# Six-axis collaborative robot arm, 12 kg

**Who needs it**
- Factories that load machines and move parts by hand. They run the arms themselves, and their own fitters repair them.
- Lifting 12 kg all shift wears people out, and there is no room for a fence.

**Work**
- Payload 12 kg including gripper, its centre of mass up to 100 mm beyond the tool face
- Reach 1,300 mm, shoulder axis to tool face
- May hold the load still at full reach for minutes
- Speed at least 100°/s at base and shoulder, 130°/s at the elbow, 160°/s at the wrist
- Travel each way: elbow at least 145° from straight, other axes at least 320°
- Repeatability ±0.1 mm

**Fits**
- Level pedestals, top 240 mm square: four tapped M8 holes on a 170 mm circle, reached only from above; two 8 mm dowels on a 174 mm circle, midway between bolts
- Tools to ISO 9409-1-50-4-M6, with an eight-pole M8 socket giving 24 V, 0.8 A
- Existing cabinet: 48 V DC, 30 A, 60 A for one second; separate logic supply, CAN and two independent stop lines, which a release key keeps live when drive power is off
- About 500 W in typical work

**Surroundings and safety**
- Indoors, up to 40 °C, IP54
- Beside people, to ISO 10218-1 and ISO/TS 15066
- Holds its position when power fails; either stop line alone must stop it
- A trapped person can be freed without drive power
- No cable outside the arm to snag

**Ownership**
- At most 40 kg, so that two people can mount it
- Electronics replaced with hand tools, the arm still on its pedestal
- Few different spares

**Business**
- 600 a year
- Mid-priced: cost matters, but not ahead of uptime
- Processes and suppliers are open

---

## What 12 kg at 1,300 mm asks of each axis

For J2 I take the arm stretched out level, with the wrist straight. I set 615 mm from shoulder to elbow, 582 mm from elbow to wrist and 108 mm to the tool face: 1,305 mm.

| Axis | Static need, load on the tool face | Rated / peak |
|---|---|---|
| J1 base | none on a level pedestal | 150 / 150 N m, capped |
| J2 shoulder | 12 × 9.81 × 1.305 = 154, plus about 125 for the arm itself: 279 N m | 281 / 430 N m |
| J3 elbow | 12 × 9.81 × 0.69 = 81, plus about 46: 127 N m | 140 / 200 N m |
| J4 to J6 wrist | see below | 38 / 40 N m, capped |

The arm's own share is estimated from its masses.

With the load's centre 100 mm out, J4's lever is √(112² + 208²) = 236 mm. That makes 28 N m, about 30 with the wrist's own weight. J5 sees 12 × 9.81 × 0.208 = 24 N m. J6 sees only off-centre loads.

J2 has almost nothing spare for a long hold. For starting, 430 − 279 = 151 N m remains. Arm and load have about 33 kg m², and the rotor adds about 9 through the gear, so J2 reaches 120°/s in 2.09 × 42 / 151 = 0.6 s.

## Choices that shape the arm

| Question | Taken | Rejected, and why |
|---|---|---|
| Drive sizes | three: two large, one elbow, three wrist | Elbow drives in the wrist add about 7 kg at 1.2 m, or 82 N m, and overload J2. Six different drives multiply spares. |
| Reducer | strain wave, 120:1 and 100:1 | A planetary gear with 3 arcmin of backlash moves the tool 1.1 mm. |
| Motor electronics | a board in each joint | Drives in the cabinet need 18 phase and 12 brake leads through the base, before any encoder. Boards need three leads. |
| Elbow | forearm beside the upper arm, axes 125 mm apart | In one plane, the forearm meets the arm before it folds far enough. |
| Seams between links | collar over spigot, radial sunk screws | An outside flange with M4 heads grows from 142 to at least 156 mm and leaves ledges. |

## One joint, three sizes

Each housing is a T: the drive lies in the barrel and a neighbouring link joins at the branch. Barrels are 146, 114 and 86 mm across. From output to cap come crossed roller bearing, gear, motor, brake, encoders and board, all round a hollow shaft.

| | J1, J2 | J3 | J4 to J6 |
|---|---|---|---|
| Motor torque × ratio × 0.7 | 336 N m | 154 N m | 38 N m |
| Gear's mean limit | 281 N m | 140 N m | 51 N m |
| Speed | 120°/s | 150°/s | 180°/s |
| Current at rated torque | 20 A | 13 A | 4.5 A |
| Winding loss, I²R | 41 W | 35 W | 20 W |
| Brake × ratio | 444 N m | 210 N m | 70 N m |

At full speed the large motor needs 0.165 × 251 + 20 × 0.1 = 43.4 V, inside the 48 V supply. Every brake holds at least 1.5 times rated torque.

The stator support lies in heat paste on a pad cast into the housing. On J1 and J2 an aluminium block also carries the board's heat to the housing.

A 19-bit encoder reads each output. One step at full reach is 2π × 1,305 / 524,288 = 0.016 mm. The motor has its own absolute encoder, so it takes the load before the brake lifts.

## Eight seams without ledges

A spigot enters each collar with at least 0.02 mm of play. The large seams have 24 M5 screws, the elbow's 16 M4, the wrist's 16 M3. They clamp the collar, and friction carries the load. A pin in an open notch lets a link go on one way only. A rubber band covers the screws, and its lip closes the 1.2 mm gap.

## Links

The upper arm tapers from 142 to 109 mm to suit the drives at its ends, so it is one hollow casting. The forearm is a cast bend, an 82 × 4 mm tube and a turned sleeve, bonded over 30 mm at each joint. Even if J1's drive bent the forearm sideways with its uncapped 430 N m, the bond's shear would be 430,000 / (π × 37.15² × 30) = 3.3 MPa. That is a mean: whether the epoxy bears the peaks at the lap's ends, warm and over years of cycles, must be tested on bonded samples.

## Materials and processes at 600 a year

| Pieces | Material | Process and what it asks |
|---|---|---|
| Base, housings, upper arm, forearm bend | A356 | cored castings; draft, open core ends, machined seats |
| Forearm tube; sleeve | 6061-T6 | sawn and bored; turned |
| Gear carriers, stator supports, brake plates | 6061-T6 | turned, drilled |
| Output flanges | 7075-T6 | turned, drilled |
| Tool flange body; tool plate | 6061-T6; 7075-T6 | turned, milled |
| Motor shafts | 42CrMo4 | turned, hardened, ground journals |
| Output shafts, brake hubs | C45 | turned, blackened |
| Caps | PC-ABS | injection moulded; 3,600 a year in three sizes |
| Seam bands, tool seal, lead grips | NBR | moulded |
| Slide rings; cable clamps | PTFE; acetal | laser cut |
| Cap gaskets | foam | die cut |
| Floor plate, lead brackets; heat blocks | 5052-H32; 6061-T6 | laser cut |
| Boards | FR4 | etched, reflowed |

Motors, gears, brakes, encoders, bearings, lip seals and connectors are bought. The crossed roller bearings and the flexsplines' wide bores are made to order.

## Leads through six turning joints

Red and black carry drive power. White carries logic, both stop lines and CAN. The red one ends at J6's board, since the tool needs no drive power. They run from board to board through PTFE-lined shafts, in waves 3 % longer than the bore to take up the twist. Power and signals have separate plugs: the largest is 16.8 mm over its corners and passes the 18.5 mm liner. No air is asked for, so there are no hoses.

One stop line alone feeds brake coils and gate drivers. The other enables the gate supply and closes a second switch in the brake's return. Losing either stops the arm. A hold-to-run key in the cabinet can lift one brake without drive power. That joint's board first shorts the motor's windings through the three lower transistors of its bridge, whose gates the stop lines still feed, so that J2 sinks at 279 × 0.1 / (0.165 × 120)² = 0.07 rad/s, or 4°/s, and doesn't drop on the person. Someone trapped under the arm needs its weight borne first, at full reach 279 / 1.305 = 214 N at the tool; whether helpers can do so must be tried.

## Building and repairing it

1. Build rotor, motor and gear, with the wave generator turned in last. Close the gear with the main bearing, then add brake and encoder rings.
2. Slide the drive into its housing through the output face.
3. Join the links from the base up, feeding the leads through.
4. Fit clamps, brackets, boards and caps.

Four screws free a cap, and the board lies under it. Read head, encoder rings and brake come out the same way; the output ring has puller holes. A gear change means parting a seam, or at J6 taking off the tool flange, and a change of the first leads means lifting the arm off its pedestal, since they are plugged from below.

## Check against the brief

| Target | Verdict |
|---|---|
| 12 kg, centre 100 mm out, at 1,300 mm | **missed**: J2 would need about 290 N m. 11 kg at full reach, or 12 kg to 1,200 mm with the wrist straight; 12 kg at full reach only with its centre on the face and the wrist straight. A bent wrist can put the load 818 mm from J3, which then needs about 143 N m of its 140, so the limit there is 11 kg too. These limits pass by under a twentieth on the arm's estimated share, so they aren't shown until its parts are weighed. Gears of these sizes aren't sold stronger, so both drives need the next size up and wider barrels, sized for a bent wrist and their own extra weight; whether the arm then stays within the 40 kg must be reckoned before release |
| Reach | met, 1,305 mm |
| Holding for minutes at 40 °C | to be tested; bridges estimated at 85 °C |
| Speeds | met by each axis alone: 120, 150, 180°/s; the 30 A limit slows heavy moves of several at once, and beside people the cap for contact forces may hold them below the target |
| Travel | met at the elbow, 165°, and at J1 and the wrist, 360°, though J5 can swing the tool into the forearm when J4 is folded back; **missed** at J2: its drive turns 360°, but pointing straight down the upper arm comes within 113 mm of J1's axis, and the pedestal reaches out 120 mm. Question to the buyer: may J2 stop short of the pedestal, as J1 can turn the arm to its other side? |
| Repeatability | to be tested |
| Pedestal | met: foot 190 mm, connector 101 mm from the axis, inside the top's 120; M8 holes on 170 mm open from above, dowels on 174 mm midway |
| Tool face and socket | met; 24 V, 1 A |
| Cabinet supply | met: the controller holds the axes to 30 A, and 60 A for a second |
| 500 W typical | to be measured |
| Uptime, lifting all shift | not shown: gear and bearing life must be worked out from the load cycle |
| IP54 | to be tested |
| Safety standards | to be tested |
| Power failure, stop lines, release | provided; to be proved on the arm |
| No outside cable | met: all leads run inside, from base to tool flange |
| Mass | about 35 kg by estimate, without the larger gears; to be weighed |
| Board change in place, few spares | met: under the caps and the tool plate, though a new driver board must be given its joint's zero and rotor phase again; three drive sizes |
| Price | not costed; to be priced at 600 a year before release |

Weak spots I accept or must still settle:

- **Seams at peak torque.** J2 needs its 430 N m to start. With M4 screws I estimate that the large seams, at the loosest fit, would hold just 430 in bending. M5 screws clamp harder by their stress areas, which makes 430 × 14.2 / 8.78 = 695 N m, and their 11.2 mm heads ask for a collar of 13.5 mm. The wrist's seams hold 65, against the 70 that their drives could give. With the upper arm upright and the tool held fast, J1's drive could twist the upper arm's elbow seam with up to 430 N m, against 390. It could bend the forearm's elbow seam as much, against 250, and its wrist seam with about 100, against 65. The controller therefore caps J1 at 150 N m, which brings the wrist's seam to 35, and J4 to J6 at 40, since both can bend it at once: √(35² + 40²) = 53. That takes J4's torque at its axis; a push on the tool bends the seam, 56 mm further back, harder, so the sum must be redone there and the caps lowered if it passes 65. J1 carries no weight, so it still reaches 120°/s in 2.09 × 42 / 150 = 0.6 s, and J4 keeps 10 N m above the 30 that it holds. The caps don't bind the brakes: J1's closes with 444 N m and the wrist's with 70. They catch a moving arm when power fails, and J1's also at a stop from full speed at full reach, which takes it 0.6 s, while the stop lines open after 0.5 s. Both torques exceed what the elbow's or wrist's seams hold, so the share that reaches each must be worked out; too much calls for larger screws. The seams must also be tested in both cases. Tests decide whether the peaks must come down further.
- **Contact sensing.** It uses motor current, not torque sensors, to hold the price. Gear friction hides light touches. Beside people, speed must be capped where measured contact forces keep to ISO/TS 15066, at a cost in cycle time.
- **No hard stops.** Two processors in each joint limit travel. ISO 10218-1 takes that for a stop only as a safety-rated function: its performance level must be worked out, or J1 to J3 need stops.
- **Folded elbow.** With 119 mm from axis to axis, the gap beside the upper arm's narrow half would be about 20 mm, less than the 25 mm that keeps a finger safe. At 125 mm it is 26 mm. A hand needs 100 mm and can still be caught, so the risk assessment must set the elbow's speed and torque there.
- **Spares.** Main bearings and gears are made to order, so I order spares of all three sizes with each batch and keep them in stock for the fitters.

## Shoulder and elbow drives still too weak

The model that follows doesn't have the larger gears yet. They hold up its release, as do the seams' tests, the contact speed and the buyer's answer on J2's travel.

design.py (build123d, millimetres) builds the pieces and their assembly, and ends with product, the parts list, where each made piece names the folder of its shop programs. Part 1 of 3:

FILE: design.py
"""Six-axis collaborative arm, 12 kg payload, 1,300 mm reach."""

import math
from collections import defaultdict, namedtuple
from functools import cache
from types import SimpleNamespace

from build123d import *


# ---------------------------------------------------------------- links and pose
BASE_HEIGHT = 70.5
UPPER_ARM = 615  # J2 to J3
FOREARM = 582  # J3 to J4
FOREARM_DROP = 60  # end of the bend's collar to the forearm's axis; leaves a finger 26 mm beside the folded upper arm
TOOL_REACH = 108  # J5 to the tool face
BASE_TURN = 195  # where the connector box points, from +x
UPPER_ARM_LEAN, FOREARM_LEAN, WRIST_LEAN = 29.5, -62.5, 25  # from upright, toward +x

# ---------------------------------------------------------------- seams and fits
SEAM = 1.2  # gap between a collar and the piece that it carries
BAND = 1.5  # thickness of a seam band
BAND_LIP = SEAM + 0.5  # a band's lip bridges the gap and presses on the next piece
BAND_STRETCH = 0.008  # of the diameter
SLIDE_RING = 1.0
CLOSE = 0.02  # off the diameter of a pilot that centres a gear, a bearing or an encoder's ring
PLAY = 0.04  # off the diameter of other pilots
SPIGOT_PLAY = 0.02  # off a link's spigot: a close fit, so that the sunk screws clamp the collar onto it
SPIGOT_RELIEF = 0.2  # no face of a link bottoms in its collar or on it
SEAM_PIN_LENGTH, NOTCH_PLAY = 10, 0.2  # the pin that clocks a link, and its play in the collar's notch
DOWEL_DEPTH, DOWEL_ROOM = 6, 0.3  # how deep a main bearing's dowels are pressed in, and their room each way along their slots
DOWEL_GRIP = 0.02  # off the hole of a dowel that is pressed into aluminium
DOWEL_PLAY = 0.2  # in a housing, whose seat centres the drive and whose screws carry its torque
SLIP = 0.1  # play of a seat that only guides
FLOAT = 0.08  # play of a steady bearing on its journal, where it rides on an O-ring
GRIP = 0.012  # on a ball bearing's journal (k5) and off its seat (N7)
MAIN_STEP = 1.5  # the step on a main bearing's outer ring
WAVE_GAP = 0.7  # room for the wave washer behind a rear motor bearing
WAVE_WASHERS = {37: (6, 1.4), 32: (5, 1.6), 27: (5, 1.2)}  # its waves and its free height, by the bearing's outside
BOND = 0.1  # play on the diameter of a glued seat
RING, RING_GROOVE, RING_DEPTH, RING_LIP = 0.75, 0.8, 0.6, 1  # a spiral retaining ring, its groove, and how far it stands out
LEAD = 0.5  # lead-in chamfer
EDGE = 0.3  # broken edge
DRAFT = 0.035  # 2 degrees, on castings
NECK_SWEEP = 82  # how far the branch's blend wraps round the barrel
CAP_WALL = 2.5
RIBS, RIB, RIB_DEPTH, RIB_REACH, RIB_PLAY = 12, 1.4, 4, 4, 0.4  # a cap's ribs reach into the housing's machined mouth and take a push from the side
CAP_GASKET, CAP_GAP, GASKET_WIDTH = 3, 2, 3.2  # closed-cell foam, squeezed by a third
GASKET, GASKET_SQUEEZE = 1.0, 0.2  # solid rubber
WELL, WELL_BOSS, WELL_FLOOR = 6.4, 10, 2  # the recesses for a cap's screws
LINER, LINER_GRIP = 0.75, 0.1  # wall and oversize of the tube that lines a hollow shaft
GRUB = 4  # length of a brake hub's set screw
PILLAR_ANGLES = (60, 120, 240, 300)
READER_ANGLES = (44, 180, 316)  # the read head's own pillars
SLOT_ANGLES, SLOT_CORNER = (90, 270), 3.2  # where the phases and the thermistor's leads leave the motor
PLATE_SCREW_ANGLES = (28, 152, 208, 332)
BOARD, CLAMP, GRIP_COLLAR = 1.6, 2, 0.8  # thicknesses
BRACKET, BRACKET_RIM = 1.52, 4  # the sheet that holds the leads' grip, and its width round the grip
SPACER, SPACER_BODY, SPACER_HOLE = 2.5, 5.5, 4.2  # height, diameter and hole of the spacers between bracket and board
GAP_PAD = (24, 20, 3)  # under the transistors of a bridge
HEAT_BLOCK, HEAT_BLOCK_SCREWS = 7.94, ((-16, 43.5), (16, 43.5))  # its thickness, and where it hangs on the large bracket
HEAT_BLOCK_CORNERS = ((-21, 30), (21, 30), (21, 50), (60, 50), (60, 75), (8, 57), (-21, 50))  # between the pillars, the motor's leads and the cap's ribs
LEAD_SQUEEZE = 0.2  # how far a clamp or grip presses into a lead's insulation
LEAD_GAP = 0.3  # between leads that lie side by side

Thread = namedtuple("Thread", "pitch clear head key")
METRIC = {2: Thread(0.4, 2.4, 3.8, 1.5), 2.5: Thread(0.45, 2.9, 4.5, 2), 3: Thread(0.5, 3.4, 5.5, 2.5), 4: Thread(0.7, 4.5, 7, 3),
          5: Thread(0.8, 5.5, 8.5, 4), 6: Thread(1, 6.6, 10, 5), 8: Thread(1.25, 9, 13, 6)}
SUNK_HEAD = 2.24  # ISO 10642, times the thread
Screws = namedtuple("Screws", "d length count circle")
Dowels = namedtuple("Dowels", "d length angles")
Bearing = namedtuple("Bearing", "code bore outside width")


class Joint(SimpleNamespace):
    """One size of joint. Z runs from the housing's output face to the cap; the branch points along +X."""

    __hash__ = object.__hash__

    def __init__(j, **sizes):
        super().__init__(**sizes)
        j.bore = j.barrel - 2 * j.wall
        j.collar = j.branch - 2 * BAND
        j.passage = j.spigot - 6
        j.seat, j.seat_z = j.main.outside + SLIP, j.main.width + j.carrier_flange
        j.stator_seat = j.stator + BOND
        j.land_z = j.seat_z + j.land
        j.body = j.throat - 0.5
        j.saddle = j.body + SLIP
        j.pilot = j.tube_bearing.bore + 2
        j.tube = j.tube_bearing.bore - 1
        j.boss_z = j.main.width + j.boss_height
        j.clamp_z = j.boss_z + j.tube_collar
        j.spline_z = j.gear_z - j.spline_width
        j.spline_screw_z = j.gear_z + j.spline_grip - j.spline_screws.length
        j.wave_z, j.head_z = j.spline_z + 2, j.gear_z - 1
        j.tube_bearing_z = j.head_z + 1.5
        j.seal_z, j.front_z = j.gear_z + 0.5, j.gear_z + 5.5
        j.web_z = j.front_z + j.front.width
        j.floor_z = j.web_z + 2
        j.stack_z = j.floor_z - j.turn_recess + 0.5 + j.end_turn
        j.plate_z = j.stack_z + j.stack + j.end_turn + 0.5
        j.brake_z = j.plate_z + 6
        j.hub_z, j.hub_length = j.brake_z + 0.5, 7
        j.hub_seat, j.ring_seat, j.shaft_bore = j.rear.bore - 1, j.rear.bore - 2, j.rear.bore - 5
        j.ring_z = j.hub_z + j.hub_length
        j.reader_z = j.brake_z + j.brake_height + 6
        j.bracket_z = j.reader_z + 3
        j.board_z = j.bracket_z + BRACKET + SPACER
        j.pillar_top = j.board_z + BOARD + j.pillar
        j.board = j.body + 1
        j.wire_x, j.edge_x = (j.body + j.bore) / 4, j.board / 2 + 1.6 * j.wire


# "rated" is the lesser of the motor's torque times the ratio times 0.7 and the gear's limit on mean torque (281, 140 and 51 N m); "peak" lies within what the gear bears at start and stop.
# Load chart, wrist straight: 12 kg on the flange face at full reach. With its centre 100 beyond the face, 12 kg to a reach of 1,200, and 11 kg at full reach. With the wrist bent at full stretch, 11 kg.
# A brake times the ratio holds one and a half times "rated" without the gear's friction, and stays under the gear's momentary limit (892, 369 and 143 N m).
# "kt" is in N m per ampere and "ohms" lies between two phases: at rated torque and full speed the motors need 44, 42 and 42 V and lose 41, 35 and 20 W.
# The castings come from the foundry in the T6 temper.
# The crossed roller bearings, with their seals and holes, and the flexsplines' wide bores are made to order.
LARGE = Joint(
    name="Large", barrel=146, branch=142, wall=5, crossing=84, reach=92.5, length=166, rim=129, slant=22, crown=131, crown_edge=10,
    collar_length=13.5, spigot=128, spigot_length=15.5, seam_screws=Screws(5, 12, 24, 7.5), seam_pin=4,
    main=Bearing("", 104, 136, 20), main_screws=Screws(5, 30, 12, 125), carrier_flange=5, land=12, throat=114, dowel=4, o_ring=(113, 1.5),
    saddle_x=25, saddle_top=93, flange_web=7, flange_recess=100, flange_screws=Screws(6, 20, 12, 76),
    gear=32, ratio=120, spline=110, spline_width=16, gear_z=60, spline_screws=Screws(5, 30, 12, 100), spline_grip=8,
    cup=82, boss=56, boss_height=5, tube_collar=9, cup_screws=Screws(8, 25, 8, 43), wave_screws=Screws(3, 12, 4, 43.5),
    cable_bore=20, tube_bearing=Bearing("6805", 25, 37, 7), front=Bearing("6710", 50, 62, 6), seal=58, rib=55, rear=Bearing("6706", 30, 37, 4),
    stator=94, stator_bore=60, stack=29, end_turn=5, turn_recess=0, rotor_seat=34, plate_screw=4, plate_screw_length=16, pillar_circle=104, pillar=10, bracket_arm=12,
    brake=92, brake_height=16, brake_screws=Screws(4, 16, 3, 81), hub=42, hub_flats=36, ring_screws=Screws(2, 12, 2, 35.5), wire=3.4, bore_wire=3.4, phase=3.4,
    watts=1000, motor_torque=4.0, kt=0.165, ohms=0.1, brake_torque=3.7, brake_watts=10, rated=281, peak=430, speed=120,
    grams=dict(outer=790, inner=1090, spline=470, cup=150, wave=300, stator=760, rotor=335, brake=570, disc=45))
MEDIUM = Joint(
    name="Elbow", barrel=114, branch=109, wall=4.5, crossing=64, reach=70, length=141, rim=95, slant=26, crown=103, crown_edge=9,
    collar_length=11, spigot=96, spigot_length=12.5, seam_screws=Screws(4, 12, 16, 6.3), seam_pin=4,
    main=Bearing("", 80, 106, 15), main_screws=Screws(4, 25, 12, 96), carrier_flange=5, land=10, throat=88, dowel=3, o_ring=(85, 1.5),
    saddle_x=19, saddle_top=63, flange_web=6, flange_recess=70, flange_screws=Screws(5, 14, 12, 58),
    gear=25, ratio=100, spline=85, spline_width=13, gear_z=47, spline_screws=Screws(4, 25, 12, 75), spline_grip=7,
    cup=64, boss=46, boss_height=4, tube_collar=8, cup_screws=Screws(6, 20, 8, 35), wave_screws=Screws(3, 12, 4, 33.5),
    cable_bore=16, tube_bearing=Bearing("6704", 20, 27, 4), front=Bearing("6708", 40, 50, 6), seal=47, rib=46, rear=Bearing("6705", 25, 32, 4),
    stator=76, stator_bore=52, stack=28, end_turn=3, turn_recess=2, rotor_seat=28, plate_screw=3, plate_screw_length=12, pillar_circle=81.5, pillar=8, bracket_arm=10,
    brake=72, brake_height=14, brake_screws=Screws(3, 12, 3, 64), hub=35, hub_flats=30, ring_screws=Screws(2, 12, 2, 29.5), wire=3.4, bore_wire=2.1, phase=2.6,
    watts=580, motor_torque=2.2, kt=0.15, ohms=0.2, brake_torque=2.1, brake_watts=8, rated=140, peak=200, speed=150,
    grams=dict(outer=375, inner=475, spline=230, cup=80, wave=140, stator=410, rotor=275, brake=300, disc=25))
SMALL = Joint(
    name="Wrist", barrel=86, branch=83, wall=4, crossing=55, reach=56, length=119, rim=82, slant=26, crown=76, crown_edge=9,
    collar_length=8, spigot=72, spigot_length=10, seam_screws=Screws(3, 10, 16, 4.5), seam_pin=3,
    main=Bearing("", 58, 78, 12), main_screws=Screws(3, 20, 8, 70), carrier_flange=4, land=8, throat=63, dowel=3, o_ring=(62, 1),
    saddle_x=14, saddle_top=56, flange_web=5, flange_recess=51, flange_screws=Screws(4, 16, 8, 42),
    gear=17, ratio=100, spline=60, spline_width=9, gear_z=36, spline_screws=Screws(3, 20, 12, 54), spline_grip=5.5,
    cup=43.5, boss=33, boss_height=3, tube_collar=6, cup_screws=Screws(4, 16, 8, 26), wave_screws=Screws(2, 8, 4, 25.5),
    cable_bore=11, tube_bearing=Bearing("6702", 15, 21, 4), front=Bearing("6706", 30, 37, 4), seal=37, rib=35, rear=Bearing("6704", 20, 27, 4),
    stator=50, stator_bore=31, stack=16, end_turn=4, turn_recess=0, rotor_seat=23, plate_screw=3, plate_screw_length=12, pillar_circle=56, pillar=7, bracket_arm=8,
    brake=48, brake_height=14, brake_screws=Screws(2.5, 14, 3, 42), hub=27, hub_flats=23, ring_screws=Screws(2, 12, 2, 23), wire=2.1, bore_wire=2.1, phase=1.6,
    watts=170, motor_torque=0.55, kt=0.12, ohms=1.0, brake_torque=0.7, brake_watts=5, rated=38, peak=70, speed=180,
    grams=dict(outer=167, inner=195, spline=80, cup=30, wave=40, stator=130, rotor=40, brake=115, disc=10))

# ---------------------------------------------------------------- base
FOOT, FOOT_HEIGHT = 190, 16
BASE_MOUTH = 136  # the opening underneath
BOX_WIDTH, BOX_HEIGHT, BOX_FACE, BOX_EDGE, BOX_BLEND = 62, 51, 89, 5, 6
ANCHOR, ANCHOR_CIRCLE, ANCHOR_ANGLES = 8, 170, (30, 120, 210, 300)  # the bolts that hold the arm down, set from above
ANCHOR_POCKET, ANCHOR_SEAT = 17, 18  # width of the pocket for a bolt's head and washer, and height of its floor
FLOOR_DOWEL, FLOOR_DOWEL_CIRCLE, FLOOR_DOWEL_ANGLES = 8, 174, (75, 255)
FLOOR_RECESS, FLOOR_DEPTH, FLOOR_SHEET, FLOOR_SCREWS, FLOOR_O_RING = 157, 4, 1.9, Screws(3, 8, 6, 149), (139, 1.5)
INLET_Z, INLET_FLANGE, INLET_WINDOW, INLET_SCREWS = 27, (54, 30), (34, 18), Screws(3, 12, 2, 44)
INLET_DEPTH = 14
INLET_PLATE, INLET_SHROUD = 3, 8  # thickness of its flange, and height of the shroud round its pins
INLET_KEY, INLET_PEG = (3, 2.5, 6), (3, 5, 4.5)  # its key's width, height and place; neck, head and height of the pegs on which the plug's lever locks
INLET_LIFT = GASKET - GASKET_SQUEEZE
INLET_SOCKET = BOX_FACE + INLET_LIFT - INLET_DEPTH  # where the first sockets sit on the inlet's back
TONGUE, TONGUE_PAD, TONGUE_TOP = 38, 8, 7  # the inlet's strain relief: its length, that of the pad to which the leads are tied, and its top
TIE = (3.6, 1)  # width and thickness of the cable tie

# ---------------------------------------------------------------- upper arm and forearm
ARM_LENGTH = UPPER_ARM - LARGE.reach - MEDIUM.reach - 2 * SEAM  # between its shoulders
ARM_ROWS = ((0, LARGE.branch), (45, 132), (105, 124), (200, 117), (300, 112), (390, 110), (ARM_LENGTH, MEDIUM.branch))  # station, diameter
ARM_WALL, SPIGOT_WALL = 5, 8
TUBE, TUBE_WALL, TUBE_LENGTH, TUBE_START = 82, 4, 388, 125
TUBE_SEAT, TUBE_LAP, TUBE_PASSAGE = 74.5, 30, 66  # the bonded spigots
SLEEVE_FLARE = FOREARM - TUBE_START - TUBE_LENGTH - SMALL.reach - SEAM
BEND_ROWS = (  # inside point, outside point (x, depth), half width, wall
    ((54.5, 11), (-54.5, 11), 54.5, 9.5), ((55.3, 14.2), (-52, 37.8), 53, 7.5), ((57.3, 16.6), (-38, 67.8), 50.5, 6), ((61.5, 18.2), (-12, 90.3), 48, 5),
    ((69, 19), (22, 99.9), 45.5, 5), ((82, 19), (60, 101.5), 43, 5), ((101, 19), (95, 101.2), 41.5, 6), ((114, 19), (112, 101), 41.2, 7),
    ((TUBE_START, 19), (TUBE_START, 101), TUBE / 2, 8))

# ---------------------------------------------------------------- tool flange: ISO 9409-1-50-4-M6
TOOL_FACE = TOOL_REACH - SMALL.crossing  # from J6's output face
TOOL_BODY, TOOL_ROOM, TOOL_RIM, TOOL_PLATE = 80, 66, 82, 16
ISO_BOSS, ISO_BOSS_HEIGHT, ISO_RECESS, ISO_DEPTH, ISO_DOWEL, ISO_SCREWS = 63, 6.5, 31.5, 6.2, 6, Screws(6, 8, 4, 50)
TOOL_SCREWS, TOOL_SUNK, TOOL_DOWEL = Screws(3, 12, 6, 73), 3.5, Dowels(3, 10, (30,))
TOOL_BOARD, TOOL_PILLAR, TOOL_PILLARS = 64, 8, Screws(3, 6, 3, 57)
TOOL_BOARD_Z = SMALL.flange_web + 3 + TOOL_PILLAR
TOOL_SEAL = (78, 82, 2.5)  # seat, outside and length of the lip ring in J6's seam
TOOL_O_RING, TOOL_GROOVE = (64.5, 1), 1.5  # on the plate's pilot
TOOL_PORT_Z, TOOL_PORT_FLAT, TOOL_PORT_THREAD = 27, 39, 10

# ---------------------------------------------------------------- board connectors
Connector = namedtuple("Connector", "name sold_as width height pins stagger", defaults=[0])  # each pin: its place across the socket, and its hole; stagger: between two rows
BUS = Connector("Bus", "two-pole power connector, pitch 7.2, 60 A", 15.5, 8, ((-3.6, 3), (3.6, 3)))
WRIST_BUS = Connector("Wrist bus", "two-pole latching power connector, pitch 4, 15 A", 8, 5.2, ((-2, 1.6), (2, 1.6)))
SIGNAL = Connector("Signal", "five-pole latching connector, two rows, pitch 2.5, 3 A", 7.2, 6.4, tuple((1.25 * (k - 2), 0.6) for k in range(5)), 1.75)
LARGE_PHASES = Connector("Large motor", "three-pole power connector, pitch 6.5, 60 A", 19.5, 8, ((6.5, 2.8), (0, 2.8), (-6.5, 2.8)))
PHASES = Connector("Motor", "MR30 three-pole connector 30 A", 11.6, 5.2, ((3.5, 2), (0, 2), (-3.5, 2)))
COIL = Connector("Brake", "two-pole connector, pitch 2.5, 3 A", 7.6, 5.2, ((1.25, 0.9), (-1.25, 0.9)))
THERMISTOR = Connector("Thermistor", "two-pole connector, pitch 1.5, 1 A", 4.5, 5.2, ((0.75, 0.6), (-0.75, 0.6)))
TOOL_IO = Connector("Tool lead", "eight-pole connector, two rows, pitch 1.5, 2 A", 7.2, 5.6, tuple((0.75 * (k - 3.5), 0.6) for k in range(8)), 1.75)  # its plug passes the tool socket's hole
PIN_SETBACK = 7  # from a socket's mouth
SHUNT_ROOM = 4  # the large board's motor socket stands further in, for its longer shunts
READER_SOCKET = 3.4  # height of the socket under a driver board
SOCKET_LENGTH, SOCKET_GAP, PLUG_NOSE, PLUG_LENGTH = 10, 0.5, 4, 6


# ================================================================ sketches and holes
def chamfered(*corners):
    """The (diameter, z) points of a half section; a third number chamfers that corner."""
    points = []
    for before, here, after in zip(corners[-1:] + corners[:-1], corners, corners[1:] + corners[:1]):
        if len(here) == 2:
            points.append(here)
            continue
        for d, z, *_ in (before, after):
            share = here[2] / math.hypot((d - here[0]) / 2, z - here[1])
            points.append((here[0] + (d - here[0]) * share, here[1] + (z - here[1]) * share))
    return points


def half_section(points):
    return Face(Wire.make_polygon([(d / 2, 0, z) for d, z in points]))


def ring_section(bore, outside, z0, z1, edge=EDGE):
    return half_section(chamfered((bore, z0, edge), (outside, z0, edge), (outside, z1, edge), (bore, z1, edge)))


def spaced(count, start=0):
    return [start + 360 * k / count for k in range(count)]


def on_circle(circle, angles, z, facing=1):
    """Mouths of holes in a face at z that looks along +Z (facing 1) or -Z (-1)."""
    return [Rot(0, 0, a) * Pos(circle / 2, 0, z) * Rot(0 if facing > 0 else 180, 0, 0) for a in angles]


def bolt_circle(screws, z, facing=1):
    return on_circle(screws.circle, spaced(screws.count, 180 / screws.count), z, facing)


def seam_mouths(j, diameter, end=Location()):
    """Mouths of the radial coupling screws; end is the collar's end face, with Z pointing out of it."""
    s = j.seam_screws
    return [end * Rot(0, 0, a) * Pos(diameter / 2, 0, -s.circle) * Rot(0, 90, 0) for a in spaced(s.count, 180 / s.count)]


def seam_pin(j, end):
    """Mouth of the hole for the pin that clocks a spigot, and how deep the pin sits in it."""
    return end * Pos(j.spigot / 2, 0, -j.seam_pin) * Rot(0, 90, 0), SEAM_PIN_LENGTH + 1 - (j.collar - j.spigot) / 2


def seam_notch(j):
    """Width and depth of the open notch in a collar that the pin slides into."""
    return j.seam_pin + NOTCH_PLAY, 1.5 * j.seam_pin + 0.5


class Holes(SimpleNamespace):
    """Like holes: "plain", "reamed" or "tapped", blind or through, with a counterbore (d, depth) or a countersink."""

    def __init__(self, kind, d, depth, mouths, through=True, counterbore=None, countersink=None, pitch=None, bottoming=False):
        pitch = pitch or (METRIC[d].pitch if kind == "tapped" else 0)
        drill = round({"plain": d, "reamed": round(d, 1) - 0.2, "tapped": d - pitch}[kind] + 0.001, 2 if d < 3 else 1)
        drilled = depth if through or bottoming or kind == "plain" else depth + max(2 * pitch, 1)
        super().__init__(kind=kind, d=d, depth=depth, mouths=mouths, through=through, counterbore=counterbore, countersink=countersink,
                         pitch=pitch, drill=drill, drilled=drilled, point=118 if bottoming else 140)

    def cutters(self):
        top, point = self.countersink or (self.counterbore or [self.d])[0], self.drill / 2 / math.tan(math.radians(self.point / 2))
        points = [(0, 1), (top, 1)]
        if self.counterbore:
            points += [(top, -self.counterbore[1]), (self.d, -self.counterbore[1])]
        if self.countersink:
            points = [(0, 1), (top + 0.2, 1), (top + 0.2, 0.1), (self.d, (self.d - top) / 2)]
        if self.through:
            points += [(self.d, -self.depth - 0.4), (0, -self.depth - 0.4)]
        else:
            points += [(self.d, -self.depth), (self.drill, -self.depth), (self.drill, -self.drilled), (0, -self.drilled - point)]
        tool = Solid.revolve(half_section(list(dict.fromkeys(points))), 360, Axis.Z)
        return [tool.moved(mouth) for mouth in self.mouths]

    def threads(self):
        return [{"male": False, "d": self.d, "pitch": self.pitch, "from": m.position, "to": (m * Pos(0, 0, -self.depth)).position} for m in self.mouths]


class DowelSlots(Holes):
    """Slots through a web, along the radius: a pilot centres the piece, and the dowel only clocks it."""

    def __init__(self, dowel, depth, mouths):
        super().__init__("plain", dowel - 0.2, depth, mouths)
        self.kind, self.width, self.room = "slotted", dowel + PLAY, DOWEL_ROOM

    def cutters(self):
        with BuildPart() as tool:
            with BuildSketch(Plane.XY.offset(0.4)):
                SlotCenterToCenter(2 * self.room, self.width)
            extrude(amount=-self.depth - 0.8)
        return [tool.part.moved(mouth) for mouth in self.mouths]


def cutters(holes):
    return [tool for like in holes for tool in like.cutters()]


def clearance(screws, depth, z, facing=1, sunk=0):
    thread = METRIC[screws.d]
    return Holes("plain", thread.clear, depth, bolt_circle(screws, z, facing), counterbore=(thread.head + 0.5, sunk) if sunk else None)


def collar_holes(j, end):
    """The sunk screws locate a seam and clamp the collar onto the spigot, where friction carries the load. Collar and spigot are drilled from one master jig."""
    d, wall = j.seam_screws.d, (j.collar - j.spigot) / 2
    return [Holes("plain", METRIC[d].clear, wall, seam_mouths(j, j.collar, end), countersink=SUNK_HEAD * d)]


def spigot_holes(j, end, through=True):
    mouth, depth = seam_pin(j, end)
    engaged = j.seam_screws.length - (j.collar - j.spigot) / 2
    return [Holes("tapped", j.seam_screws.d, SPIGOT_WALL if through else engaged + 1.4, seam_mouths(j, j.spigot, end), through),
            Holes("reamed", j.seam_pin - DOWEL_GRIP, SPIGOT_WALL if through else depth + 1, [mouth], through, bottoming=True)]


def collar_cuts(j, end):
    """What is machined off a cast collar: the band's seat, the bore for the spigot and the notch for its pin."""
    seat = [(j.collar - 2 * EDGE, 0), (j.collar, -EDGE), (j.collar, -j.collar_length), (j.branch + 8, -j.collar_length), (j.branch + 8, 0)]
    bore = [(0, 0), (j.spigot + 2 * LEAD, 0), (j.spigot, -LEAD), (j.spigot, -j.spigot_length), (0, -j.spigot_length)]
    width, depth = seam_notch(j)
    notch = Solid.make_box(j.branch / 2, width, depth).moved(end * Pos(0, -width / 2, -depth))
    return [*(Solid.revolve(half_section(points), 360, Axis.Z).moved(end) for points in (seat, bore)), notch]


# ================================================================ housings, caps and seams
def branch_end(j):
    return Plane((j.reach, 0, j.crossing), x_dir=(0, 0, 1), z_dir=(1, 0, 0)).location


def rim_plane(j, lift=0):
    """The slanted plane on which housing and cap meet; it rises toward the branch."""
    return Plane(Pos(0, 0, j.rim) * Rot(0, -j.slant, 0) * Pos(0, 0, lift))


def rim_outline(j, diameter, lift=0):
    """Where a cylinder about the joint's axis crosses the rim's plane."""
    cos = math.cos(math.radians(j.slant))
    return Face(Wire(Edge.make_ellipse(diameter / 2 / cos, diameter / 2, Plane(Pos(0, 0, j.rim + lift / cos) * Rot(0, -j.slant, 0)))))


@cache
def neck(j):
    """The branch where it flows into the barrel: it leaves the collar's shoulder straight and lands tangent on the barrel."""
    big, small, shoulder = j.barrel / 2 - 0.15, j.branch / 2, j.reach - j.collar_length
    height = small + shoulder - big + 1
    rails = []
    for turn in map(math.radians, spaced(48, 180)):
        wrap = math.radians(NECK_SWEEP) * math.sin(turn)
        start = Vector(shoulder, small * math.sin(turn), small * math.cos(turn))
        corner = Vector((big - start.Y * math.sin(wrap)) / math.cos(wrap), start.Y, start.Z)
        landing = Vector(big * math.cos(wrap), big * math.sin(wrap), height * math.cos(turn))
        rail = [start * (1 - t) ** 2 + corner * 2 * t * (1 - t) + landing * t * t for t in (0, 0.25, 0.5, 0.75, 1)]
        rails.append([*rail, Vector(0, start.Y / 2, start.Z / 2)])
    hoops = [Wire(Edge.make_spline([p + Vector(0, 0, j.crossing) for p in row], periodic=True, parameters=list(range(49)))) for row in zip(*rails)]
    skin = [*Shell.make_loft(hoops[:5]).faces(), *Shell.make_loft(hoops[4:], ruled=True).faces()]
    return Solid(Shell([Face(hoops[0]), *skin, Face(hoops[5])])).fix()


@cache
def housing_skin(j, stock=0):
    """The housing's outside, solid, with stock on the faces that are machined."""
    with BuildPart() as skin:
        with BuildSketch(Plane((0, 0, -stock), x_dir=(-1, 0, 0))):
            Circle(j.barrel / 2)
        extrude(amount=j.length + 20)
        add(neck(j))
        split(bisect_by=rim_plane(j, stock), keep=Keep.BOTTOM)
        with BuildSketch(Plane(branch_end(j)).offset(stock)):
            Circle(j.branch / 2 - 0.3)
        extrude(amount=-j.collar_length - stock)
    return skin.part


def saddle(j):
    """The cast pad across from the branch on which the stator support lies, in heat paste; its slope leads the drive in."""
    bore = j.saddle - 4
    with BuildPart() as pad:
        revolve(half_section([(j.bore + 1, j.land_z + 4), (j.bore + 1, j.saddle_top), (bore, j.saddle_top), (bore, j.gear_z)]), Axis.Z)
        for side in (-1, 1):
            split(bisect_by=Plane((-j.saddle_x, 0, 0), z_dir=(-1, side * DRAFT, 0)))
    return pad.part


@cache
def housing_room(j, stock=0, past=1):
    """The cored room in a housing; it runs out past the three openings."""
    seat, throat, fillet_r = j.main.outside - 2 * stock - 1, j.throat - 2 * stock - 1, 2.5
    with BuildPart() as room:
        with BuildSketch(Plane(branch_end(j)).offset(past)):
            Circle(j.passage / 2)
        extrude(amount=-j.reach - past)
        with BuildSketch():
            Circle(j.barrel / 2)
        extrude(amount=j.land_z + fillet_r + 2, mode=Mode.SUBTRACT)
        revolve(half_section(chamfered((0, -past), (seat, -past), (seat, j.seat_z - stock - 0.5), (throat, j.seat_z - stock - 0.5), (throat, j.land_z),
                                       (j.bore, j.land_z, fillet_r), (j.bore, j.length + 2 * past), (0, j.length + 2 * past))).rotate(Axis.Z, 180), Axis.Z)
        add(saddle(j), mode=Mode.SUBTRACT)
    return room.part


def housing_seat(j):
    return chamfered((0, 0), (j.seat + 2 * LEAD, 0), (j.seat, LEAD), (j.seat, j.seat_z), (j.throat, j.seat_z), (j.throat, j.land_z + 0.5), (j.saddle, j.land_z + 0.5),
                     (j.saddle, j.saddle_top + 0.5), (0, j.saddle_top + 0.5))


def main_dowel(j, z, facing):
    """The dowel that clocks main bearing, gear carrier and housing."""
    return on_circle(j.main_screws.circle, [180], z, facing)


def housing_holes(j):
    return [Holes("tapped", j.main_screws.d, j.land, bolt_circle(j.main_screws, j.seat_z, -1)),
            Holes("plain", j.dowel + DOWEL_PLAY, j.land, main_dowel(j, j.seat_z, -1)),
            *collar_holes(j, branch_end(j))]


@cache
def make_housing(j):
    with BuildPart() as housing:
        add(housing_skin(j))
        add(housing_room(j), mode=Mode.SUBTRACT)
        revolve(half_section(housing_seat(j)), Axis.Z, mode=Mode.SUBTRACT)
        add(collar_cuts(j, branch_end(j)), mode=Mode.SUBTRACT)
        add(cutters(housing_holes(j)), mode=Mode.SUBTRACT)
    return housing.part


def cap_body(j, wall=0):
    """A cap's outside; with wall, the room inside it, which runs down to the rim."""
    with BuildPart() as body:
        top = Face(Wire.make_circle(j.crown / 2 - 0.8 * wall, Plane.XY.offset(j.length - wall)))
        loft([rim_outline(j, j.barrel - 2.2 * wall, CAP_GAP), top], ruled=True)
        fillet(body.faces().sort_by(Axis.Z)[-1].edges(), j.crown_edge - wall)
    return body.part


def cap_bosses(j):
    """Bosses that reach down to the pillars."""
    with BuildPart() as bosses:
        with BuildSketch(Plane.XY.offset(j.pillar_top)):
            with Locations(*on_circle(j.pillar_circle, PILLAR_ANGLES, 0)):
                Circle(WELL_BOSS / 2)
        extrude(amount=j.length - j.pillar_top, taper=-1)
    return bosses.part


@cache
def cap_ribs(j, width):
    """Upright ribs of this width, from under the housing's rim to the crown."""
    inside = (j.bore - RIB_PLAY) / 2 - RIB_DEPTH
    with BuildPart() as ribs:
        for angle in spaced(RIBS, 180 / RIBS):
            foot = j.rim + j.bore / 2 * math.cos(math.radians(angle)) * math.tan(math.radians(j.slant)) - RIB_REACH
            with BuildSketch(Plane(Rot(0, 0, angle) * Pos(inside, 0, foot))):
                Rectangle(width, RIB, align=(Align.MIN, Align.CENTER))
            extrude(amount=j.length - foot, taper=-0.5)
    return ribs.part


@cache
def cap_tongues(j):
    """The ribs' feet, with their lead-in."""
    with BuildPart() as tongues:
        add(cap_ribs(j, RIB_DEPTH))
        split(bisect_by=rim_plane(j, CAP_GAP), keep=Keep.BOTTOM)
        feet = tongues.faces().filter_by(Axis.Z)
        chamfer([foot.edges().sort_by_distance((0, 0, foot.center().Z))[-1] for foot in feet], 1)
    return tongues.part


@cache
def cap_room(j):
    with BuildPart() as room:
        add(cap_body(j, CAP_WALL))
        add([cap_bosses(j), cap_ribs(j, RIB_DEPTH + j.wall)], mode=Mode.SUBTRACT)
    return room.part


def cap_wells(j):
    floor, hole = j.pillar_top + WELL_FLOOR, METRIC[3].clear
    well = Solid.revolve(half_section([(0, j.pillar_top), (hole, j.pillar_top), (hole + 0.1, floor), (WELL, floor), (WELL + 0.4, j.length + 1), (0, j.length + 1)]), 360, Axis.Z)
    return [well.moved(place) for place in on_circle(j.pillar_circle, PILLAR_ANGLES, 0)]


def gate_land(j):
    """The small flat on the rim's low side at which the gate is cut off."""
    low = rim_plane(j, CAP_GAP) * Pos(-j.barrel / 2 / math.cos(math.radians(j.slant)), 0, 0)
    return low * Pos(-1, -j.barrel / 36, 0) * Solid.make_box(3, j.barrel / 18, 1)


@cache
def make_cap(j):
    with BuildPart() as cap:
        add(cap_body(j))
        add(gate_land(j))
        split(bisect_by=Plane.YZ.offset(-j.barrel / 2 - 0.05))
        add(cap_room(j), mode=Mode.SUBTRACT)
        add(cap_tongues(j))
        add(cap_wells(j), mode=Mode.SUBTRACT)
    return cap.part


def gasket_axes(j):
    """Half axes of a cap gasket's outer edge."""
    return j.barrel / 2 / math.cos(math.radians(j.slant)) - 0.7, j.barrel / 2 - 0.3


@cache
def make_cap_gasket(j):
    long, short = gasket_axes(j)
    with BuildPart() as gasket:
        with BuildSketch():
            Ellipse(long, short)
            Ellipse(long - GASKET_WIDTH - 0.6, short - GASKET_WIDTH, mode=Mode.SUBTRACT)
        extrude(amount=CAP_GASKET)
    return gasket.part


def band_inside(seat, outside, length):
    """A band's bore and the inner side of its lip; z is measured from the end of its seat."""
    bore = round(seat * (1 - BAND_STRETCH), 1)
    return [(bore, -length), (bore, 0), (outside - 2.2, BAND_LIP - 0.3), (outside - 0.9, BAND_LIP)]


@cache
def make_band(seat, outside, length):
    inside = band_inside(seat, outside, length)
    waist = inside[0][0] + 1.8
    with BuildPart() as band:
        revolve(half_section([*inside, (outside - 0.2, BAND_LIP - 0.5), (waist, -0.4), (waist, -1.2), (outside, -1.6), (outside, -length)]), Axis.Z)
    return band.part


def seam_band_sizes(j):
    return j.collar, j.branch, j.collar_length


def slide_ring_sizes(j):
    """The ring fills the gap behind a band's lip."""
    return j.spigot + 0.4, band_inside(*seam_band_sizes(j))[0][0] - 0.8


@cache
def make_slide_ring(j):
    inside, outside = slide_ring_sizes(j)
    with BuildPart() as ring:
        with BuildSketch():
            Circle(outside / 2)
            Circle(inside / 2, mode=Mode.SUBTRACT)
        extrude(amount=SLIDE_RING)
    return ring.part


# ================================================================ the drives' made pieces
OUTPUT = Pos(0, 0, -SEAM)  # the end of the collar that a joint's output carries


def flange_outline(j):
    end, spigot, seat, pilot = SPIGOT_RELIEF - SEAM - j.spigot_length, j.spigot - SPIGOT_PLAY, j.main.bore - 7, j.pilot - PLAY
    return chamfered((j.cable_bore, -j.flange_web, 1), (j.flange_recess, -j.flange_web), (j.flange_recess, end, EDGE), (spigot, end, 1), (spigot, -0.4, EDGE),
                     (seat, -0.4), (seat, 0), (pilot, 0), (pilot, 3, LEAD), (j.cable_bore, 3, LEAD))


def flange_dowel(j, z, facing):
    return on_circle(j.flange_screws.circle, [0], z, facing)


def flange_holes(j):
    return [clearance(j.flange_screws, j.flange_web, -j.flange_web, -1), DowelSlots(j.dowel, j.flange_web, flange_dowel(j, -j.flange_web, -1)),
            *spigot_holes(j, OUTPUT, through=False)]


@cache
def make_output_flange(j):
    with BuildPart() as flange:
        revolve(half_section(flange_outline(j)), Axis.Z)
        add(cutters(flange_holes(j)), mode=Mode.SUBTRACT)
    return flange.part


def output_shaft_outline(j):
    """The hollow shaft: screws through the main bearing draw its collar onto the flexspline; its far end carries the output encoder's ring."""
    start, end, pilot, journal = j.main.width - 4, j.reader_z - 0.5, j.pilot - CLOSE, j.tube_bearing.bore - FLOAT
    journal_end, ring = j.tube_bearing_z + j.tube_bearing.width + 0.4, j.tube - 1 - CLOSE
    return chamfered((j.cable_bore, start, LEAD), (pilot, start, LEAD), (pilot, j.boss_z), (j.boss + 1, j.boss_z, EDGE), (j.boss + 1, j.clamp_z, EDGE), (j.pilot, j.clamp_z),
                     (j.pilot, j.tube_bearing_z - 0.5), (journal, j.tube_bearing_z - 0.5), (journal, journal_end), (j.tube, journal_end + 1), (j.tube, end - 3), (ring, end - 3),
                     (ring, end, 0.2), (j.cable_bore, end, EDGE))


def output_shaft_holes(j):
    return [Holes("tapped", j.cup_screws.d, j.tube_collar, bolt_circle(j.cup_screws, j.boss_z, -1))]


def steady_groove(j):
    """Root, start and width of the groove for the O-ring that lets the steady bearing float."""
    return j.tube_bearing.bore - 1.5, j.tube_bearing_z + j.tube_bearing.width / 2 - 0.75, 1.5


def groove_cutter(inside, outside, z, width):
    return half_section([(inside, z), (outside, z), (outside, z + width), (inside, z + width)])


@cache
def make_output_shaft(j):
    root, z, width = steady_groove(j)
    with BuildPart() as shaft:
        revolve(half_section(output_shaft_outline(j)), Axis.Z)
        revolve(groove_cutter(root, j.pilot, z, width), Axis.Z, mode=Mode.SUBTRACT)
        add(cutters(output_shaft_holes(j)), mode=Mode.SUBTRACT)
    return shaft.part


def face_groove(bore, cord):
    """Middle diameter, width and depth of the groove in which a face squeezes an O-ring by a fifth."""
    return bore + cord, 1.984 if cord > 1 else 1.587, 0.8 * cord


def groove_section(o_ring, z):
    middle, width, depth = face_groove(*o_ring)
    return groove_cutter(middle - width, middle + width, z, depth)


def carrier_outline(j):
    """One lip centres it on the main bearing, the other centres the circular spline."""
    flange, bore, lip, step, step_z = j.main.outside, j.cup + 1.6, j.spline_z + 2, j.main.outside - 2 * MAIN_STEP, j.main.width - MAIN_STEP
    return chamfered((bore, j.main.width, EDGE), (step, j.main.width), (step, step_z, EDGE), (flange, step_z, EDGE), (flange, j.seat_z, LEAD), (j.body, j.seat_z), (j.body, lip, EDGE),
                     (j.spline, lip, EDGE), (j.spline, j.spline_z), (bore, j.spline_z, EDGE))


def carrier_holes(j):
    z = j.main.width
    return [clearance(j.main_screws, j.carrier_flange, z, -1), clearance(j.spline_screws, j.spline_z - z, z, -1, sunk=j.spline_screw_z - z),
            DowelSlots(j.dowel, j.carrier_flange, main_dowel(j, z, -1))]


@cache
def make_gear_carrier(j):
    with BuildPart() as carrier:
        revolve(half_section(carrier_outline(j)), Axis.Z)
        revolve(groove_section(j.o_ring, j.main.width), Axis.Z, mode=Mode.SUBTRACT)
        add(cutters(carrier_holes(j)), mode=Mode.SUBTRACT)
    return carrier.part


def support_outline(j):
    lip, turns = j.gear_z - 2, j.stator - 4
    return chamfered((j.spline, j.gear_z), (j.spline, lip, EDGE), (j.body, lip, EDGE), (j.body, j.plate_z, EDGE), (j.stator_seat, j.plate_z, LEAD), (j.stator_seat, j.stack_z),
                     (turns, j.stack_z), (turns, j.floor_z), (j.front.outside - GRIP, j.floor_z, EDGE), (j.front.outside - GRIP, j.front_z), (j.rib, j.front_z), (j.rib, j.front_z - 1),
                     (j.seal, j.front_z - 1), (j.seal, j.gear_z, EDGE))


def plate_mouths(j, z, facing=1):
    return on_circle(j.pillar_circle, PLATE_SCREW_ANGLES, z, facing)


def support_holes(j):
    spline = j.spline_screws
    return [Holes("tapped", spline.d, j.spline_grip + 1.6 * METRIC[spline.d].pitch, bolt_circle(spline, j.gear_z, -1), through=False),
            Holes("tapped", j.plate_screw, j.plate_screw_length - (j.brake_z - j.plate_z) + 1.5, plate_mouths(j, j.plate_z), through=False)]


def support_groove(j):
    """Root, start and width of the groove for the ring that holds the front bearing in its seat."""
    return j.front.outside + 2 * RING_DEPTH, j.web_z, RING_GROOVE


def turn_recess(j):
    """Middle diameter, width and floor of the recess round the front bearing into which a long motor's end turns reach."""
    return j.stator - 12.5, 9.525, j.floor_z - j.turn_recess


@cache
def make_stator_support(j):
    with BuildPart() as support:
        revolve(half_section(support_outline(j)), Axis.Z)
        revolve(groove_cutter(j.front.bore, *support_groove(j)), Axis.Z, mode=Mode.SUBTRACT)
        if j.turn_recess:
            middle, width, floor = turn_recess(j)
            revolve(groove_cutter(middle - width, middle + width, floor, j.stack), Axis.Z, mode=Mode.SUBTRACT)
        add(cutters(support_holes(j)), mode=Mode.SUBTRACT)
    return support.part


def motor_shaft_outline(j):
    head, collar, rotor, rear = j.front.bore + GRIP, j.front.bore + 2.5, j.rotor_seat - BOND, j.rear.bore + GRIP
    pocket, floor = j.tube_bearing.outside - GRIP, j.tube_bearing_z + j.tube_bearing.width
    rear_z, hub, ring, end = j.plate_z, j.hub_seat - PLAY, j.ring_seat - CLOSE, j.reader_z - 4
    return chamfered((pocket, j.head_z, EDGE), (head, j.head_z, LEAD), (head, j.web_z), (collar, j.web_z), (collar, j.floor_z, EDGE), (j.rotor_seat + 3, j.floor_z),
                     (j.rotor_seat + 3, j.stack_z), (rotor, j.stack_z), (rotor, rear_z, EDGE), (rear, rear_z), (rear, j.hub_z, 0.2), (hub, j.hub_z), (hub, j.ring_z - 1), (ring, j.ring_z - 0.5),
                     (ring, end, EDGE), (j.shaft_bore, end, EDGE), (j.shaft_bore, floor + 1.5), (pocket - 2.5, floor + 1.5), (pocket - 2.5, floor), (pocket, floor))


def wave_screw_z(j):
    return j.head_z + 2 * j.wave_screws.d - 0.5 - j.wave_screws.length


def motor_shaft_holes(j):
    s = j.wave_screws
    return [Holes("tapped", s.d, 2 * s.d + 0.4, bolt_circle(s, j.head_z, -1), through=False)]


def shaft_flat(j):
    """Distance from the axis, start and length of the flat for the brake hub's set screw."""
    return j.hub_seat / 2 - 0.4, j.hub_z + 1, 5


def shaft_groove(j):
    """Root, start and width of the groove for the ring that holds the front bearing against the collar."""
    return j.front.bore - 2 * RING_DEPTH, j.front_z - RING_GROOVE, RING_GROOVE


@cache
def make_motor_shaft(j):
    (x, z, length), (root, groove_z, width) = shaft_flat(j), shaft_groove(j)
    with BuildPart() as shaft:
        revolve(half_section(motor_shaft_outline(j)), Axis.Z)
        revolve(groove_cutter(root, j.front.outside, groove_z, width), Axis.Z, mode=Mode.SUBTRACT)
        add(cutters(motor_shaft_holes(j)), mode=Mode.SUBTRACT)
        with Locations((x, 0, z)):
            Box(2, j.hub_seat, length, align=(Align.MIN, Align.CENTER, Align.MIN), mode=Mode.SUBTRACT)
    return shaft.part


def brake_plate_outline(j):
    """Its sleeve centres the rear motor bearing in the stator support."""
    sleeve, sleeve_z, turns, seat_z, lip = j.stator_seat - CLOSE, j.plate_z - j.end_turn, j.stator - 4, j.plate_z + j.rear.width + WAVE_GAP, j.rear.outside - 2.5
    return chamfered((turns, sleeve_z), (sleeve, sleeve_z, LEAD), (sleeve, j.plate_z), (j.body, j.plate_z, EDGE), (j.body, j.brake_z, EDGE), (lip, j.brake_z, EDGE),
                     (lip, seat_z), (j.rear.outside + PLAY, seat_z), (j.rear.outside + PLAY, j.plate_z, EDGE), (turns, j.plate_z))


def brake_plate_holes(j):
    thick = j.brake_z - j.plate_z
    return [Holes("plain", METRIC[j.plate_screw].clear, thick, plate_mouths(j, j.brake_z)),
            Holes("tapped", 3, thick, on_circle(j.pillar_circle, sorted((0, *PILLAR_ANGLES, *READER_ANGLES)), j.brake_z)),
            Holes("tapped", j.brake_screws.d, thick, bolt_circle(j.brake_screws, j.brake_z))]


def lead_slot(j):
    """Width and inner end of the open slots in which the motor's leads lie while the drive passes the housing's throat."""
    return 3 * j.phase + 3, j.stator / 2 - 8


@cache
def make_brake_plate(j):
    width, inner = lead_slot(j)
    with BuildPart() as plate:
        revolve(half_section(brake_plate_outline(j)), Axis.Z)
        add(cutters(brake_plate_holes(j)), mode=Mode.SUBTRACT)
        with BuildSketch(Plane.XY.offset(j.brake_z)):
            with Locations(*on_circle(2 * inner, SLOT_ANGLES, 0)):
                RectangleRounded(j.body / 2, width, SLOT_CORNER, align=(Align.MIN, Align.CENTER))
        extrude(amount=j.stack_z - j.brake_z, mode=Mode.SUBTRACT)
    return plate.part


def brake_hub_outline(j):
    return chamfered((j.hub_seat, j.hub_z, EDGE), (j.hub, j.hub_z, EDGE), (j.hub, j.ring_z, EDGE), (j.hub_seat, j.ring_z, EDGE))


def brake_hub_holes(j):
    return [Holes("tapped", j.ring_screws.d, j.hub_length, bolt_circle(j.ring_screws, j.ring_z)),
            Holes("tapped", 3, (j.hub - j.hub_seat) / 2, [Pos(j.hub / 2, 0, j.hub_z + j.hub_length / 2) * Rot(0, 90, 0)])]


@cache
def make_brake_hub(j):
    """A square with turned corners, on which the friction disc slides; the motor encoder's ring is screwed to its end."""
    with BuildPart() as hub:
        revolve(half_section(brake_hub_outline(j)), Axis.Z)
        with BuildSketch(Plane.XY.offset(j.hub_z)):
            Rectangle(j.hub_flats, j.hub_flats, rotation=45)
        extrude(amount=j.hub_length, mode=Mode.INTERSECT)
        add(cutters(brake_hub_holes(j)), mode=Mode.SUBTRACT)
    return hub.part


def clamp_sketch(j):
    """A hook that lies on the brake plate, butts against the brake and grips the harness's three leads, which are pressed in through its narrow mouth."""
    x0, x1, span = j.brake / 2 + 0.2, j.wire_x + j.wire / 2 + 1.6, 3 * j.wire + 2 * LEAD_GAP
    with BuildSketch() as sketch:
        with Locations(((x0 + x1) / 2, 0)):
            RectangleRounded(x1 - x0, span + 4, 1.5)
        with Locations((j.wire_x, 0)):
            SlotOverall(span, j.wire - LEAD_SQUEEZE, rotation=90, mode=Mode.SUBTRACT)
            Rectangle(j.wire - 0.8, span, align=(Align.CENTER, Align.MIN), mode=Mode.SUBTRACT)
        with Locations((j.pillar_circle / 2, 0)):
            Circle(METRIC[3].clear / 2, mode=Mode.SUBTRACT)
    return sketch.sketch


@cache
def make_cable_clamp(j):
    with BuildPart() as clamp:
        extrude(clamp_sketch(j), amount=CLAMP)
    return clamp.part


def grip_hole(j):
    return j.cable_bore + 2

def bracket_sketch(j):
    """A cross on the board's pillars that holds the leads' grip, so that no lead loads the read head. Under a large bridge a web joins two arms and takes its heat."""
    pillars = on_circle(j.pillar_circle, PILLAR_ANGLES, 0)
    with BuildSketch() as sketch:
        Circle(grip_hole(j) / 2 + BRACKET_RIM)
        with Locations(*on_circle(j.pillar_circle / 2, PILLAR_ANGLES, 0)):
            SlotCenterToCenter(j.pillar_circle / 2, j.bracket_arm)
        if j is not SMALL:
            right, left = (p.position for p in pillars[:2])
            Polygon((0, 0), right, left, align=None)
            with Locations((0, right.Y)):
                SlotCenterToCenter(right.X - left.X, j.bracket_arm)
        Circle(grip_hole(j) / 2, mode=Mode.SUBTRACT)
        with Locations(*pillars):
            Circle(SPACER_HOLE / 2, mode=Mode.SUBTRACT)
        if j is LARGE:
            with Locations(*HEAT_BLOCK_SCREWS):
                Circle(METRIC[3].clear / 2, mode=Mode.SUBTRACT)
    return sketch.sketch


@cache
def make_lead_bracket(j):
    with BuildPart() as bracket:
        extrude(bracket_sketch(j), amount=BRACKET)
    return bracket.part


def heat_block_sketch():
    """Leads the heat of a large bridge from the bracket to the housing; it is pushed against the machined mouth before its screws are tightened."""
    with BuildSketch() as sketch:
        Polygon(*HEAT_BLOCK_CORNERS, align=None)
        Circle((LARGE.bore - SLIP) / 2, mode=Mode.INTERSECT)
        fillet(sketch.vertices(), 1.5)
    return sketch.sketch


def heat_block_holes():
    return Holes("tapped", 3, HEAT_BLOCK, [Pos(x, y, HEAT_BLOCK) for x, y in HEAT_BLOCK_SCREWS])


@cache
def make_heat_block():
    with BuildPart() as block:
        extrude(heat_block_sketch(), amount=HEAT_BLOCK)
        add(heat_block_holes().cutters(), mode=Mode.SUBTRACT)
    return block.part


@cache
def make_lead_grip(j):
    """A slit plug that takes the twist of the leads in the hollow shaft off their connector."""
    hole, d, top = grip_hole(j), j.bore_wire, BOARD + GRIP_COLLAR
    with BuildPart() as grip:
        revolve(half_section(chamfered((0, 0), (hole + 0.5, 0, LEAD), (hole + 0.5, BOARD), (hole + 2, BOARD), (hole + 2, top), (0, top))), Axis.Z)
        with BuildSketch():
            SlotOverall(3 * d + 2 * LEAD_GAP, d - LEAD_SQUEEZE, rotation=90)
        extrude(amount=top, mode=Mode.SUBTRACT)
        with BuildSketch():
            SlotOverall(3 * d + 2.2, d - LEAD_SQUEEZE + 1.6, rotation=90)
        extrude(amount=0.9, taper=45, mode=Mode.SUBTRACT)
        Box(0.6, hole, top, align=(Align.CENTER, Align.MIN, Align.MIN), mode=Mode.SUBTRACT)
    return grip.part


def pin_places(c):
    """Each pin's place from its socket's mouth, and its hole."""
    return [(c.stagger * (k % 2) - PIN_SETBACK, across, hole) for k, (across, hole) in enumerate(c.pins)]


def pin_holes(sockets):
    with BuildSketch() as holes:
        for connector, mouth in sockets.values():
            for along, across, hole in pin_places(connector):
                with Locations(mouth * Pos(along, across, -BOARD)):
                    Circle(hole / 2)
    return holes.sketch


@cache
def make_driver_board(j):
    with BuildPart() as board:
        with BuildSketch():
            Circle(j.board / 2)
            Circle(grip_hole(j) / 2, mode=Mode.SUBTRACT)
            add(pin_holes(board_sockets(j)), mode=Mode.SUBTRACT)
            with Locations(*on_circle(j.pillar_circle, PILLAR_ANGLES, 0)):
                Circle(1.6, mode=Mode.SUBTRACT)
        extrude(amount=BOARD)
    return board.part


def pair(first, second, mouth):
    """Two sockets side by side about one mouth, the first on its -Y side."""
    return (first, mouth * Pos(0, -(second.width + SOCKET_GAP) / 2, 0)), (second, mouth * Pos(0, (first.width + SOCKET_GAP) / 2, 0))


def harness_sockets(name, wire, mouth):
    """Power and signals have a plug each, so that both pass the liners."""
    return dict(zip((name, f"{name} signal"), pair(BUS if wire == LARGE.wire else WRIST_BUS, SIGNAL, mouth)))


def board_sockets(j):
    """Connector, and the place of its mouth on the board with X pointing out of it, for each socket."""
    outer, inner = j.wire_x - 3 * max(j.wire, j.phase) - PLUG_LENGTH, j.cable_bore / 2 + 2 * j.bore_wire + PLUG_LENGTH
    motor, brake = (Rot(0, 0, angle) * Pos(outer - inset, 0, BOARD) for angle, inset in zip(SLOT_ANGLES, (SHUNT_ROOM * (j is LARGE), 0)))
    return {**harness_sockets("bore", j.bore_wire, Pos(-inner, 0, BOARD)), **harness_sockets("branch", j.wire, Pos(outer, 0, BOARD)),
            "motor": (LARGE_PHASES if j is LARGE else PHASES, motor), **dict(zip(("brake", "thermistor"), pair(COIL, THERMISTOR, brake)))}


# ================================================================ the drives' bought parts
def race(j, gap):
    """The V between the crossed roller bearing's rings."""
    # the rollers are left out
    middle, d = j.main.width / 2 + 2, j.main.bore + gap
    return [(d, middle - 2), (d + 4, middle), (d, middle + 2)]


def main_inner_holes(j):
    return Holes("tapped", j.flange_screws.d, j.main.width, bolt_circle(j.flange_screws, 0, -1))


def cup_screw_z(j):
    return j.clamp_z - j.cup_screws.length


@cache
def make_main_inner_ring(j):
    w, d = j.main.width, j.main.bore - 0.1
    with BuildPart() as ring:
        revolve(half_section(chamfered((j.pilot, 0, LEAD), (j.main.bore - 6, 0, EDGE), (j.main.bore - 6, 4), (d, 4), *race(j, -0.1), (d, w - 0.6), (j.boss + 2, w - 0.6),
                                       (j.boss + 2, w), (j.pilot, w, LEAD))), Axis.Z)
        add(cutters([main_inner_holes(j), clearance(j.cup_screws, w, 0, -1, sunk=cup_screw_z(j)), Holes("plain", j.dowel, DOWEL_DEPTH, flange_dowel(j, 0, -1), through=False)]), mode=Mode.SUBTRACT)
    return ring.part


@cache
def make_main_outer_ring(j):
    w, d, outside, step, step_z = j.main.width, j.main.bore + 0.1, j.main.outside - CLOSE, j.main.outside - 2 * MAIN_STEP - CLOSE, j.main.width - MAIN_STEP - 0.2
    with BuildPart() as ring:
        revolve(half_section(chamfered((j.main.bore + 4, 0, EDGE), (j.main.bore + 4, 4), (d, 4), *race(j, 0.1), (d, w), (step, w, EDGE), (step, step_z), (outside, step_z, LEAD), (outside, 0, LEAD))), Axis.Z)
        add(cutters([clearance(j.main_screws, w, 0, -1, sunk=j.main_screws.d + 0.5), Holes("plain", j.dowel, DOWEL_DEPTH, main_dowel(j, w, 1), through=False)]), mode=Mode.SUBTRACT)
    return ring.part


@cache
def make_lip_seal(shaft, seat, width):
    """Its open side, at z = 0, goes toward the grease."""
    outside, lip = seat + 0.2, shaft - 0.4
    with BuildPart() as seal:
        revolve(half_section(chamfered((outside, 0, EDGE), (outside, width, LEAD), (shaft + 1.5, width), (lip, 1.2), (lip, 0.6), (shaft + 1.4, 0.6),
                                       (shaft + 2.6, width - 1), (outside - 1.6, width - 1), (outside - 1.6, 0))), Axis.Z)
    return seal.part


@cache
def make_wave_washer(b):
    # drawn nearly as it sits
    (waves, _), strip, height = WAVE_WASHERS[b.outside], 0.25, WAVE_GAP + 0.1
    wave = lambda d: Edge.make_spline([Vector(d / 2, 0, (height - strip) * (1 - math.cos(math.radians(waves * a))) / 2).rotate(Axis.Z, a) for a in range(2, 359, 4)])
    with BuildPart() as washer:
        extrude(Face.make_surface_from_curves(wave(b.outside - 3), wave(b.outside - 0.4)), amount=strip, dir=(0, 0, 1))
    return washer.part


@cache
def make_tube(bore, outside, length):
    with BuildPart() as tube:
        with BuildSketch():
            Circle(outside / 2)
            Circle(bore / 2, mode=Mode.SUBTRACT)
        extrude(amount=length)
    return tube.part


@cache
def make_o_ring(bore, cord):
    with BuildPart() as ring:
        Torus((bore + cord) / 2, cord / 2)
    return ring.part


@cache
def make_bearing_ring(b, outer):
    step = b.bore + (b.outside - b.bore) * 0.32
    with BuildPart() as ring:
        revolve(half_section(chamfered((step + 0.1, 0), (b.outside, 0, EDGE), (b.outside, b.width, EDGE), (step + 0.1, b.width)) if outer else
                             chamfered((b.bore, 0, EDGE), (step, 0), (step, b.width), (b.bore, b.width, EDGE))), Axis.Z)
    return ring.part


@cache
def make_flexspline(j):
    # drawn round and without teeth, as is the circular spline
    skin, end = 0.6, j.gear_z - 1
    with BuildPart() as cup:
        revolve(half_section(chamfered((j.pilot, j.main.width, EDGE), (j.boss + 1, j.main.width), (j.boss + 1, j.boss_z - 2), (j.cup - 0.8, j.boss_z - 2, 1), (j.cup - 0.8, j.spline_z),
                                       (j.cup, j.spline_z + 1), (j.cup, end), (j.cup - 0.8 - 2 * skin, end), (j.cup - 0.8 - 2 * skin, j.boss_z - 2 + skin, 0.7),
                                       (j.boss + 1, j.boss_z - 2 + skin), (j.boss + 1, j.boss_z), (j.pilot, j.boss_z, LEAD))), Axis.Z)
        add(cutters([clearance(j.cup_screws, j.boss_height, j.boss_z)]), mode=Mode.SUBTRACT)
    return cup.part


@cache
def make_circular_spline(j):
    with BuildPart() as spline:
        revolve(ring_section(j.cup + 0.2, j.spline - CLOSE, j.spline_z, j.gear_z, LEAD), Axis.Z)
        add(cutters([clearance(j.spline_screws, j.spline_width, j.gear_z)]), mode=Mode.SUBTRACT)
    return spline.part


@cache
def make_wave_generator(j):
    """The cam with its flexible ball bearing."""
    outside, bore, pilot = j.cup - 2.2, j.tube_bearing.outside - 2, j.tube_bearing.outside - PLAY
    cam, seat = j.front.bore + 2, wave_screw_z(j)
    with BuildPart() as wave:
        revolve(half_section(chamfered((bore, j.wave_z), (cam, j.wave_z), (cam + 1, j.wave_z + 0.8), (outside - 3, j.wave_z + 0.8), (outside - 2, j.wave_z), (outside, j.wave_z, EDGE),
                                       (outside, j.head_z - 0.5, EDGE), (cam, j.head_z - 0.5), (cam, j.head_z), (pilot, j.head_z), (pilot, j.tube_bearing_z - 0.2, EDGE), (bore, j.tube_bearing_z - 0.2))), Axis.Z)
        add(cutters([clearance(j.wave_screws, j.head_z - j.wave_z, j.wave_z, -1, sunk=max(seat - j.wave_z, 0))]), mode=Mode.SUBTRACT)
    return wave.part


@cache
def make_stator(j):
    """The lamination stack, with potted end turns at both ends."""
    z0, z1, turns, inside = j.stack_z, j.stack_z + j.stack, j.stator - 5, j.stator_bore + 5
    with BuildPart() as stator:
        revolve(half_section(chamfered((j.stator_bore, z0), (inside, z0), (inside, z0 - j.end_turn, 1.5), (turns, z0 - j.end_turn, 1.5), (turns, z0), (j.stator, z0, LEAD),
                                       (j.stator, z1), (turns, z1), (turns, z1 + j.end_turn, 1.5), (inside, z1 + j.end_turn, 1.5), (inside, z1), (j.stator_bore, z1))), Axis.Z)
    return stator.part


@cache
def make_rotor(j):
    with BuildPart() as rotor:
        revolve(ring_section(j.rotor_seat, j.stator_bore - 1.2, j.stack_z, j.stack_z + j.stack), Axis.Z)
    return rotor.part


def brake_screw_z(j):
    return j.brake_z - 5 + j.brake_screws.length


def brake_disc_diameter(j):
    return j.brake_screws.circle - METRIC[j.brake_screws.d].clear - 3


@cache
def make_brake_body(j):
    z, end, bore, room = j.brake_z, j.brake_z + j.brake_height, j.hub + 1.5, brake_disc_diameter(j) + 1
    with BuildPart() as brake:
        revolve(half_section(chamfered((bore, z), (j.brake, z, EDGE), (j.brake, end, LEAD), (bore, end), (bore, z + 5.1), (room, z + 5.1), (room, z + 1.9), (bore, z + 1.9))), Axis.Z)
        add(cutters([clearance(j.brake_screws, j.brake_height, end, sunk=end - brake_screw_z(j))]), mode=Mode.SUBTRACT)
    return brake.part
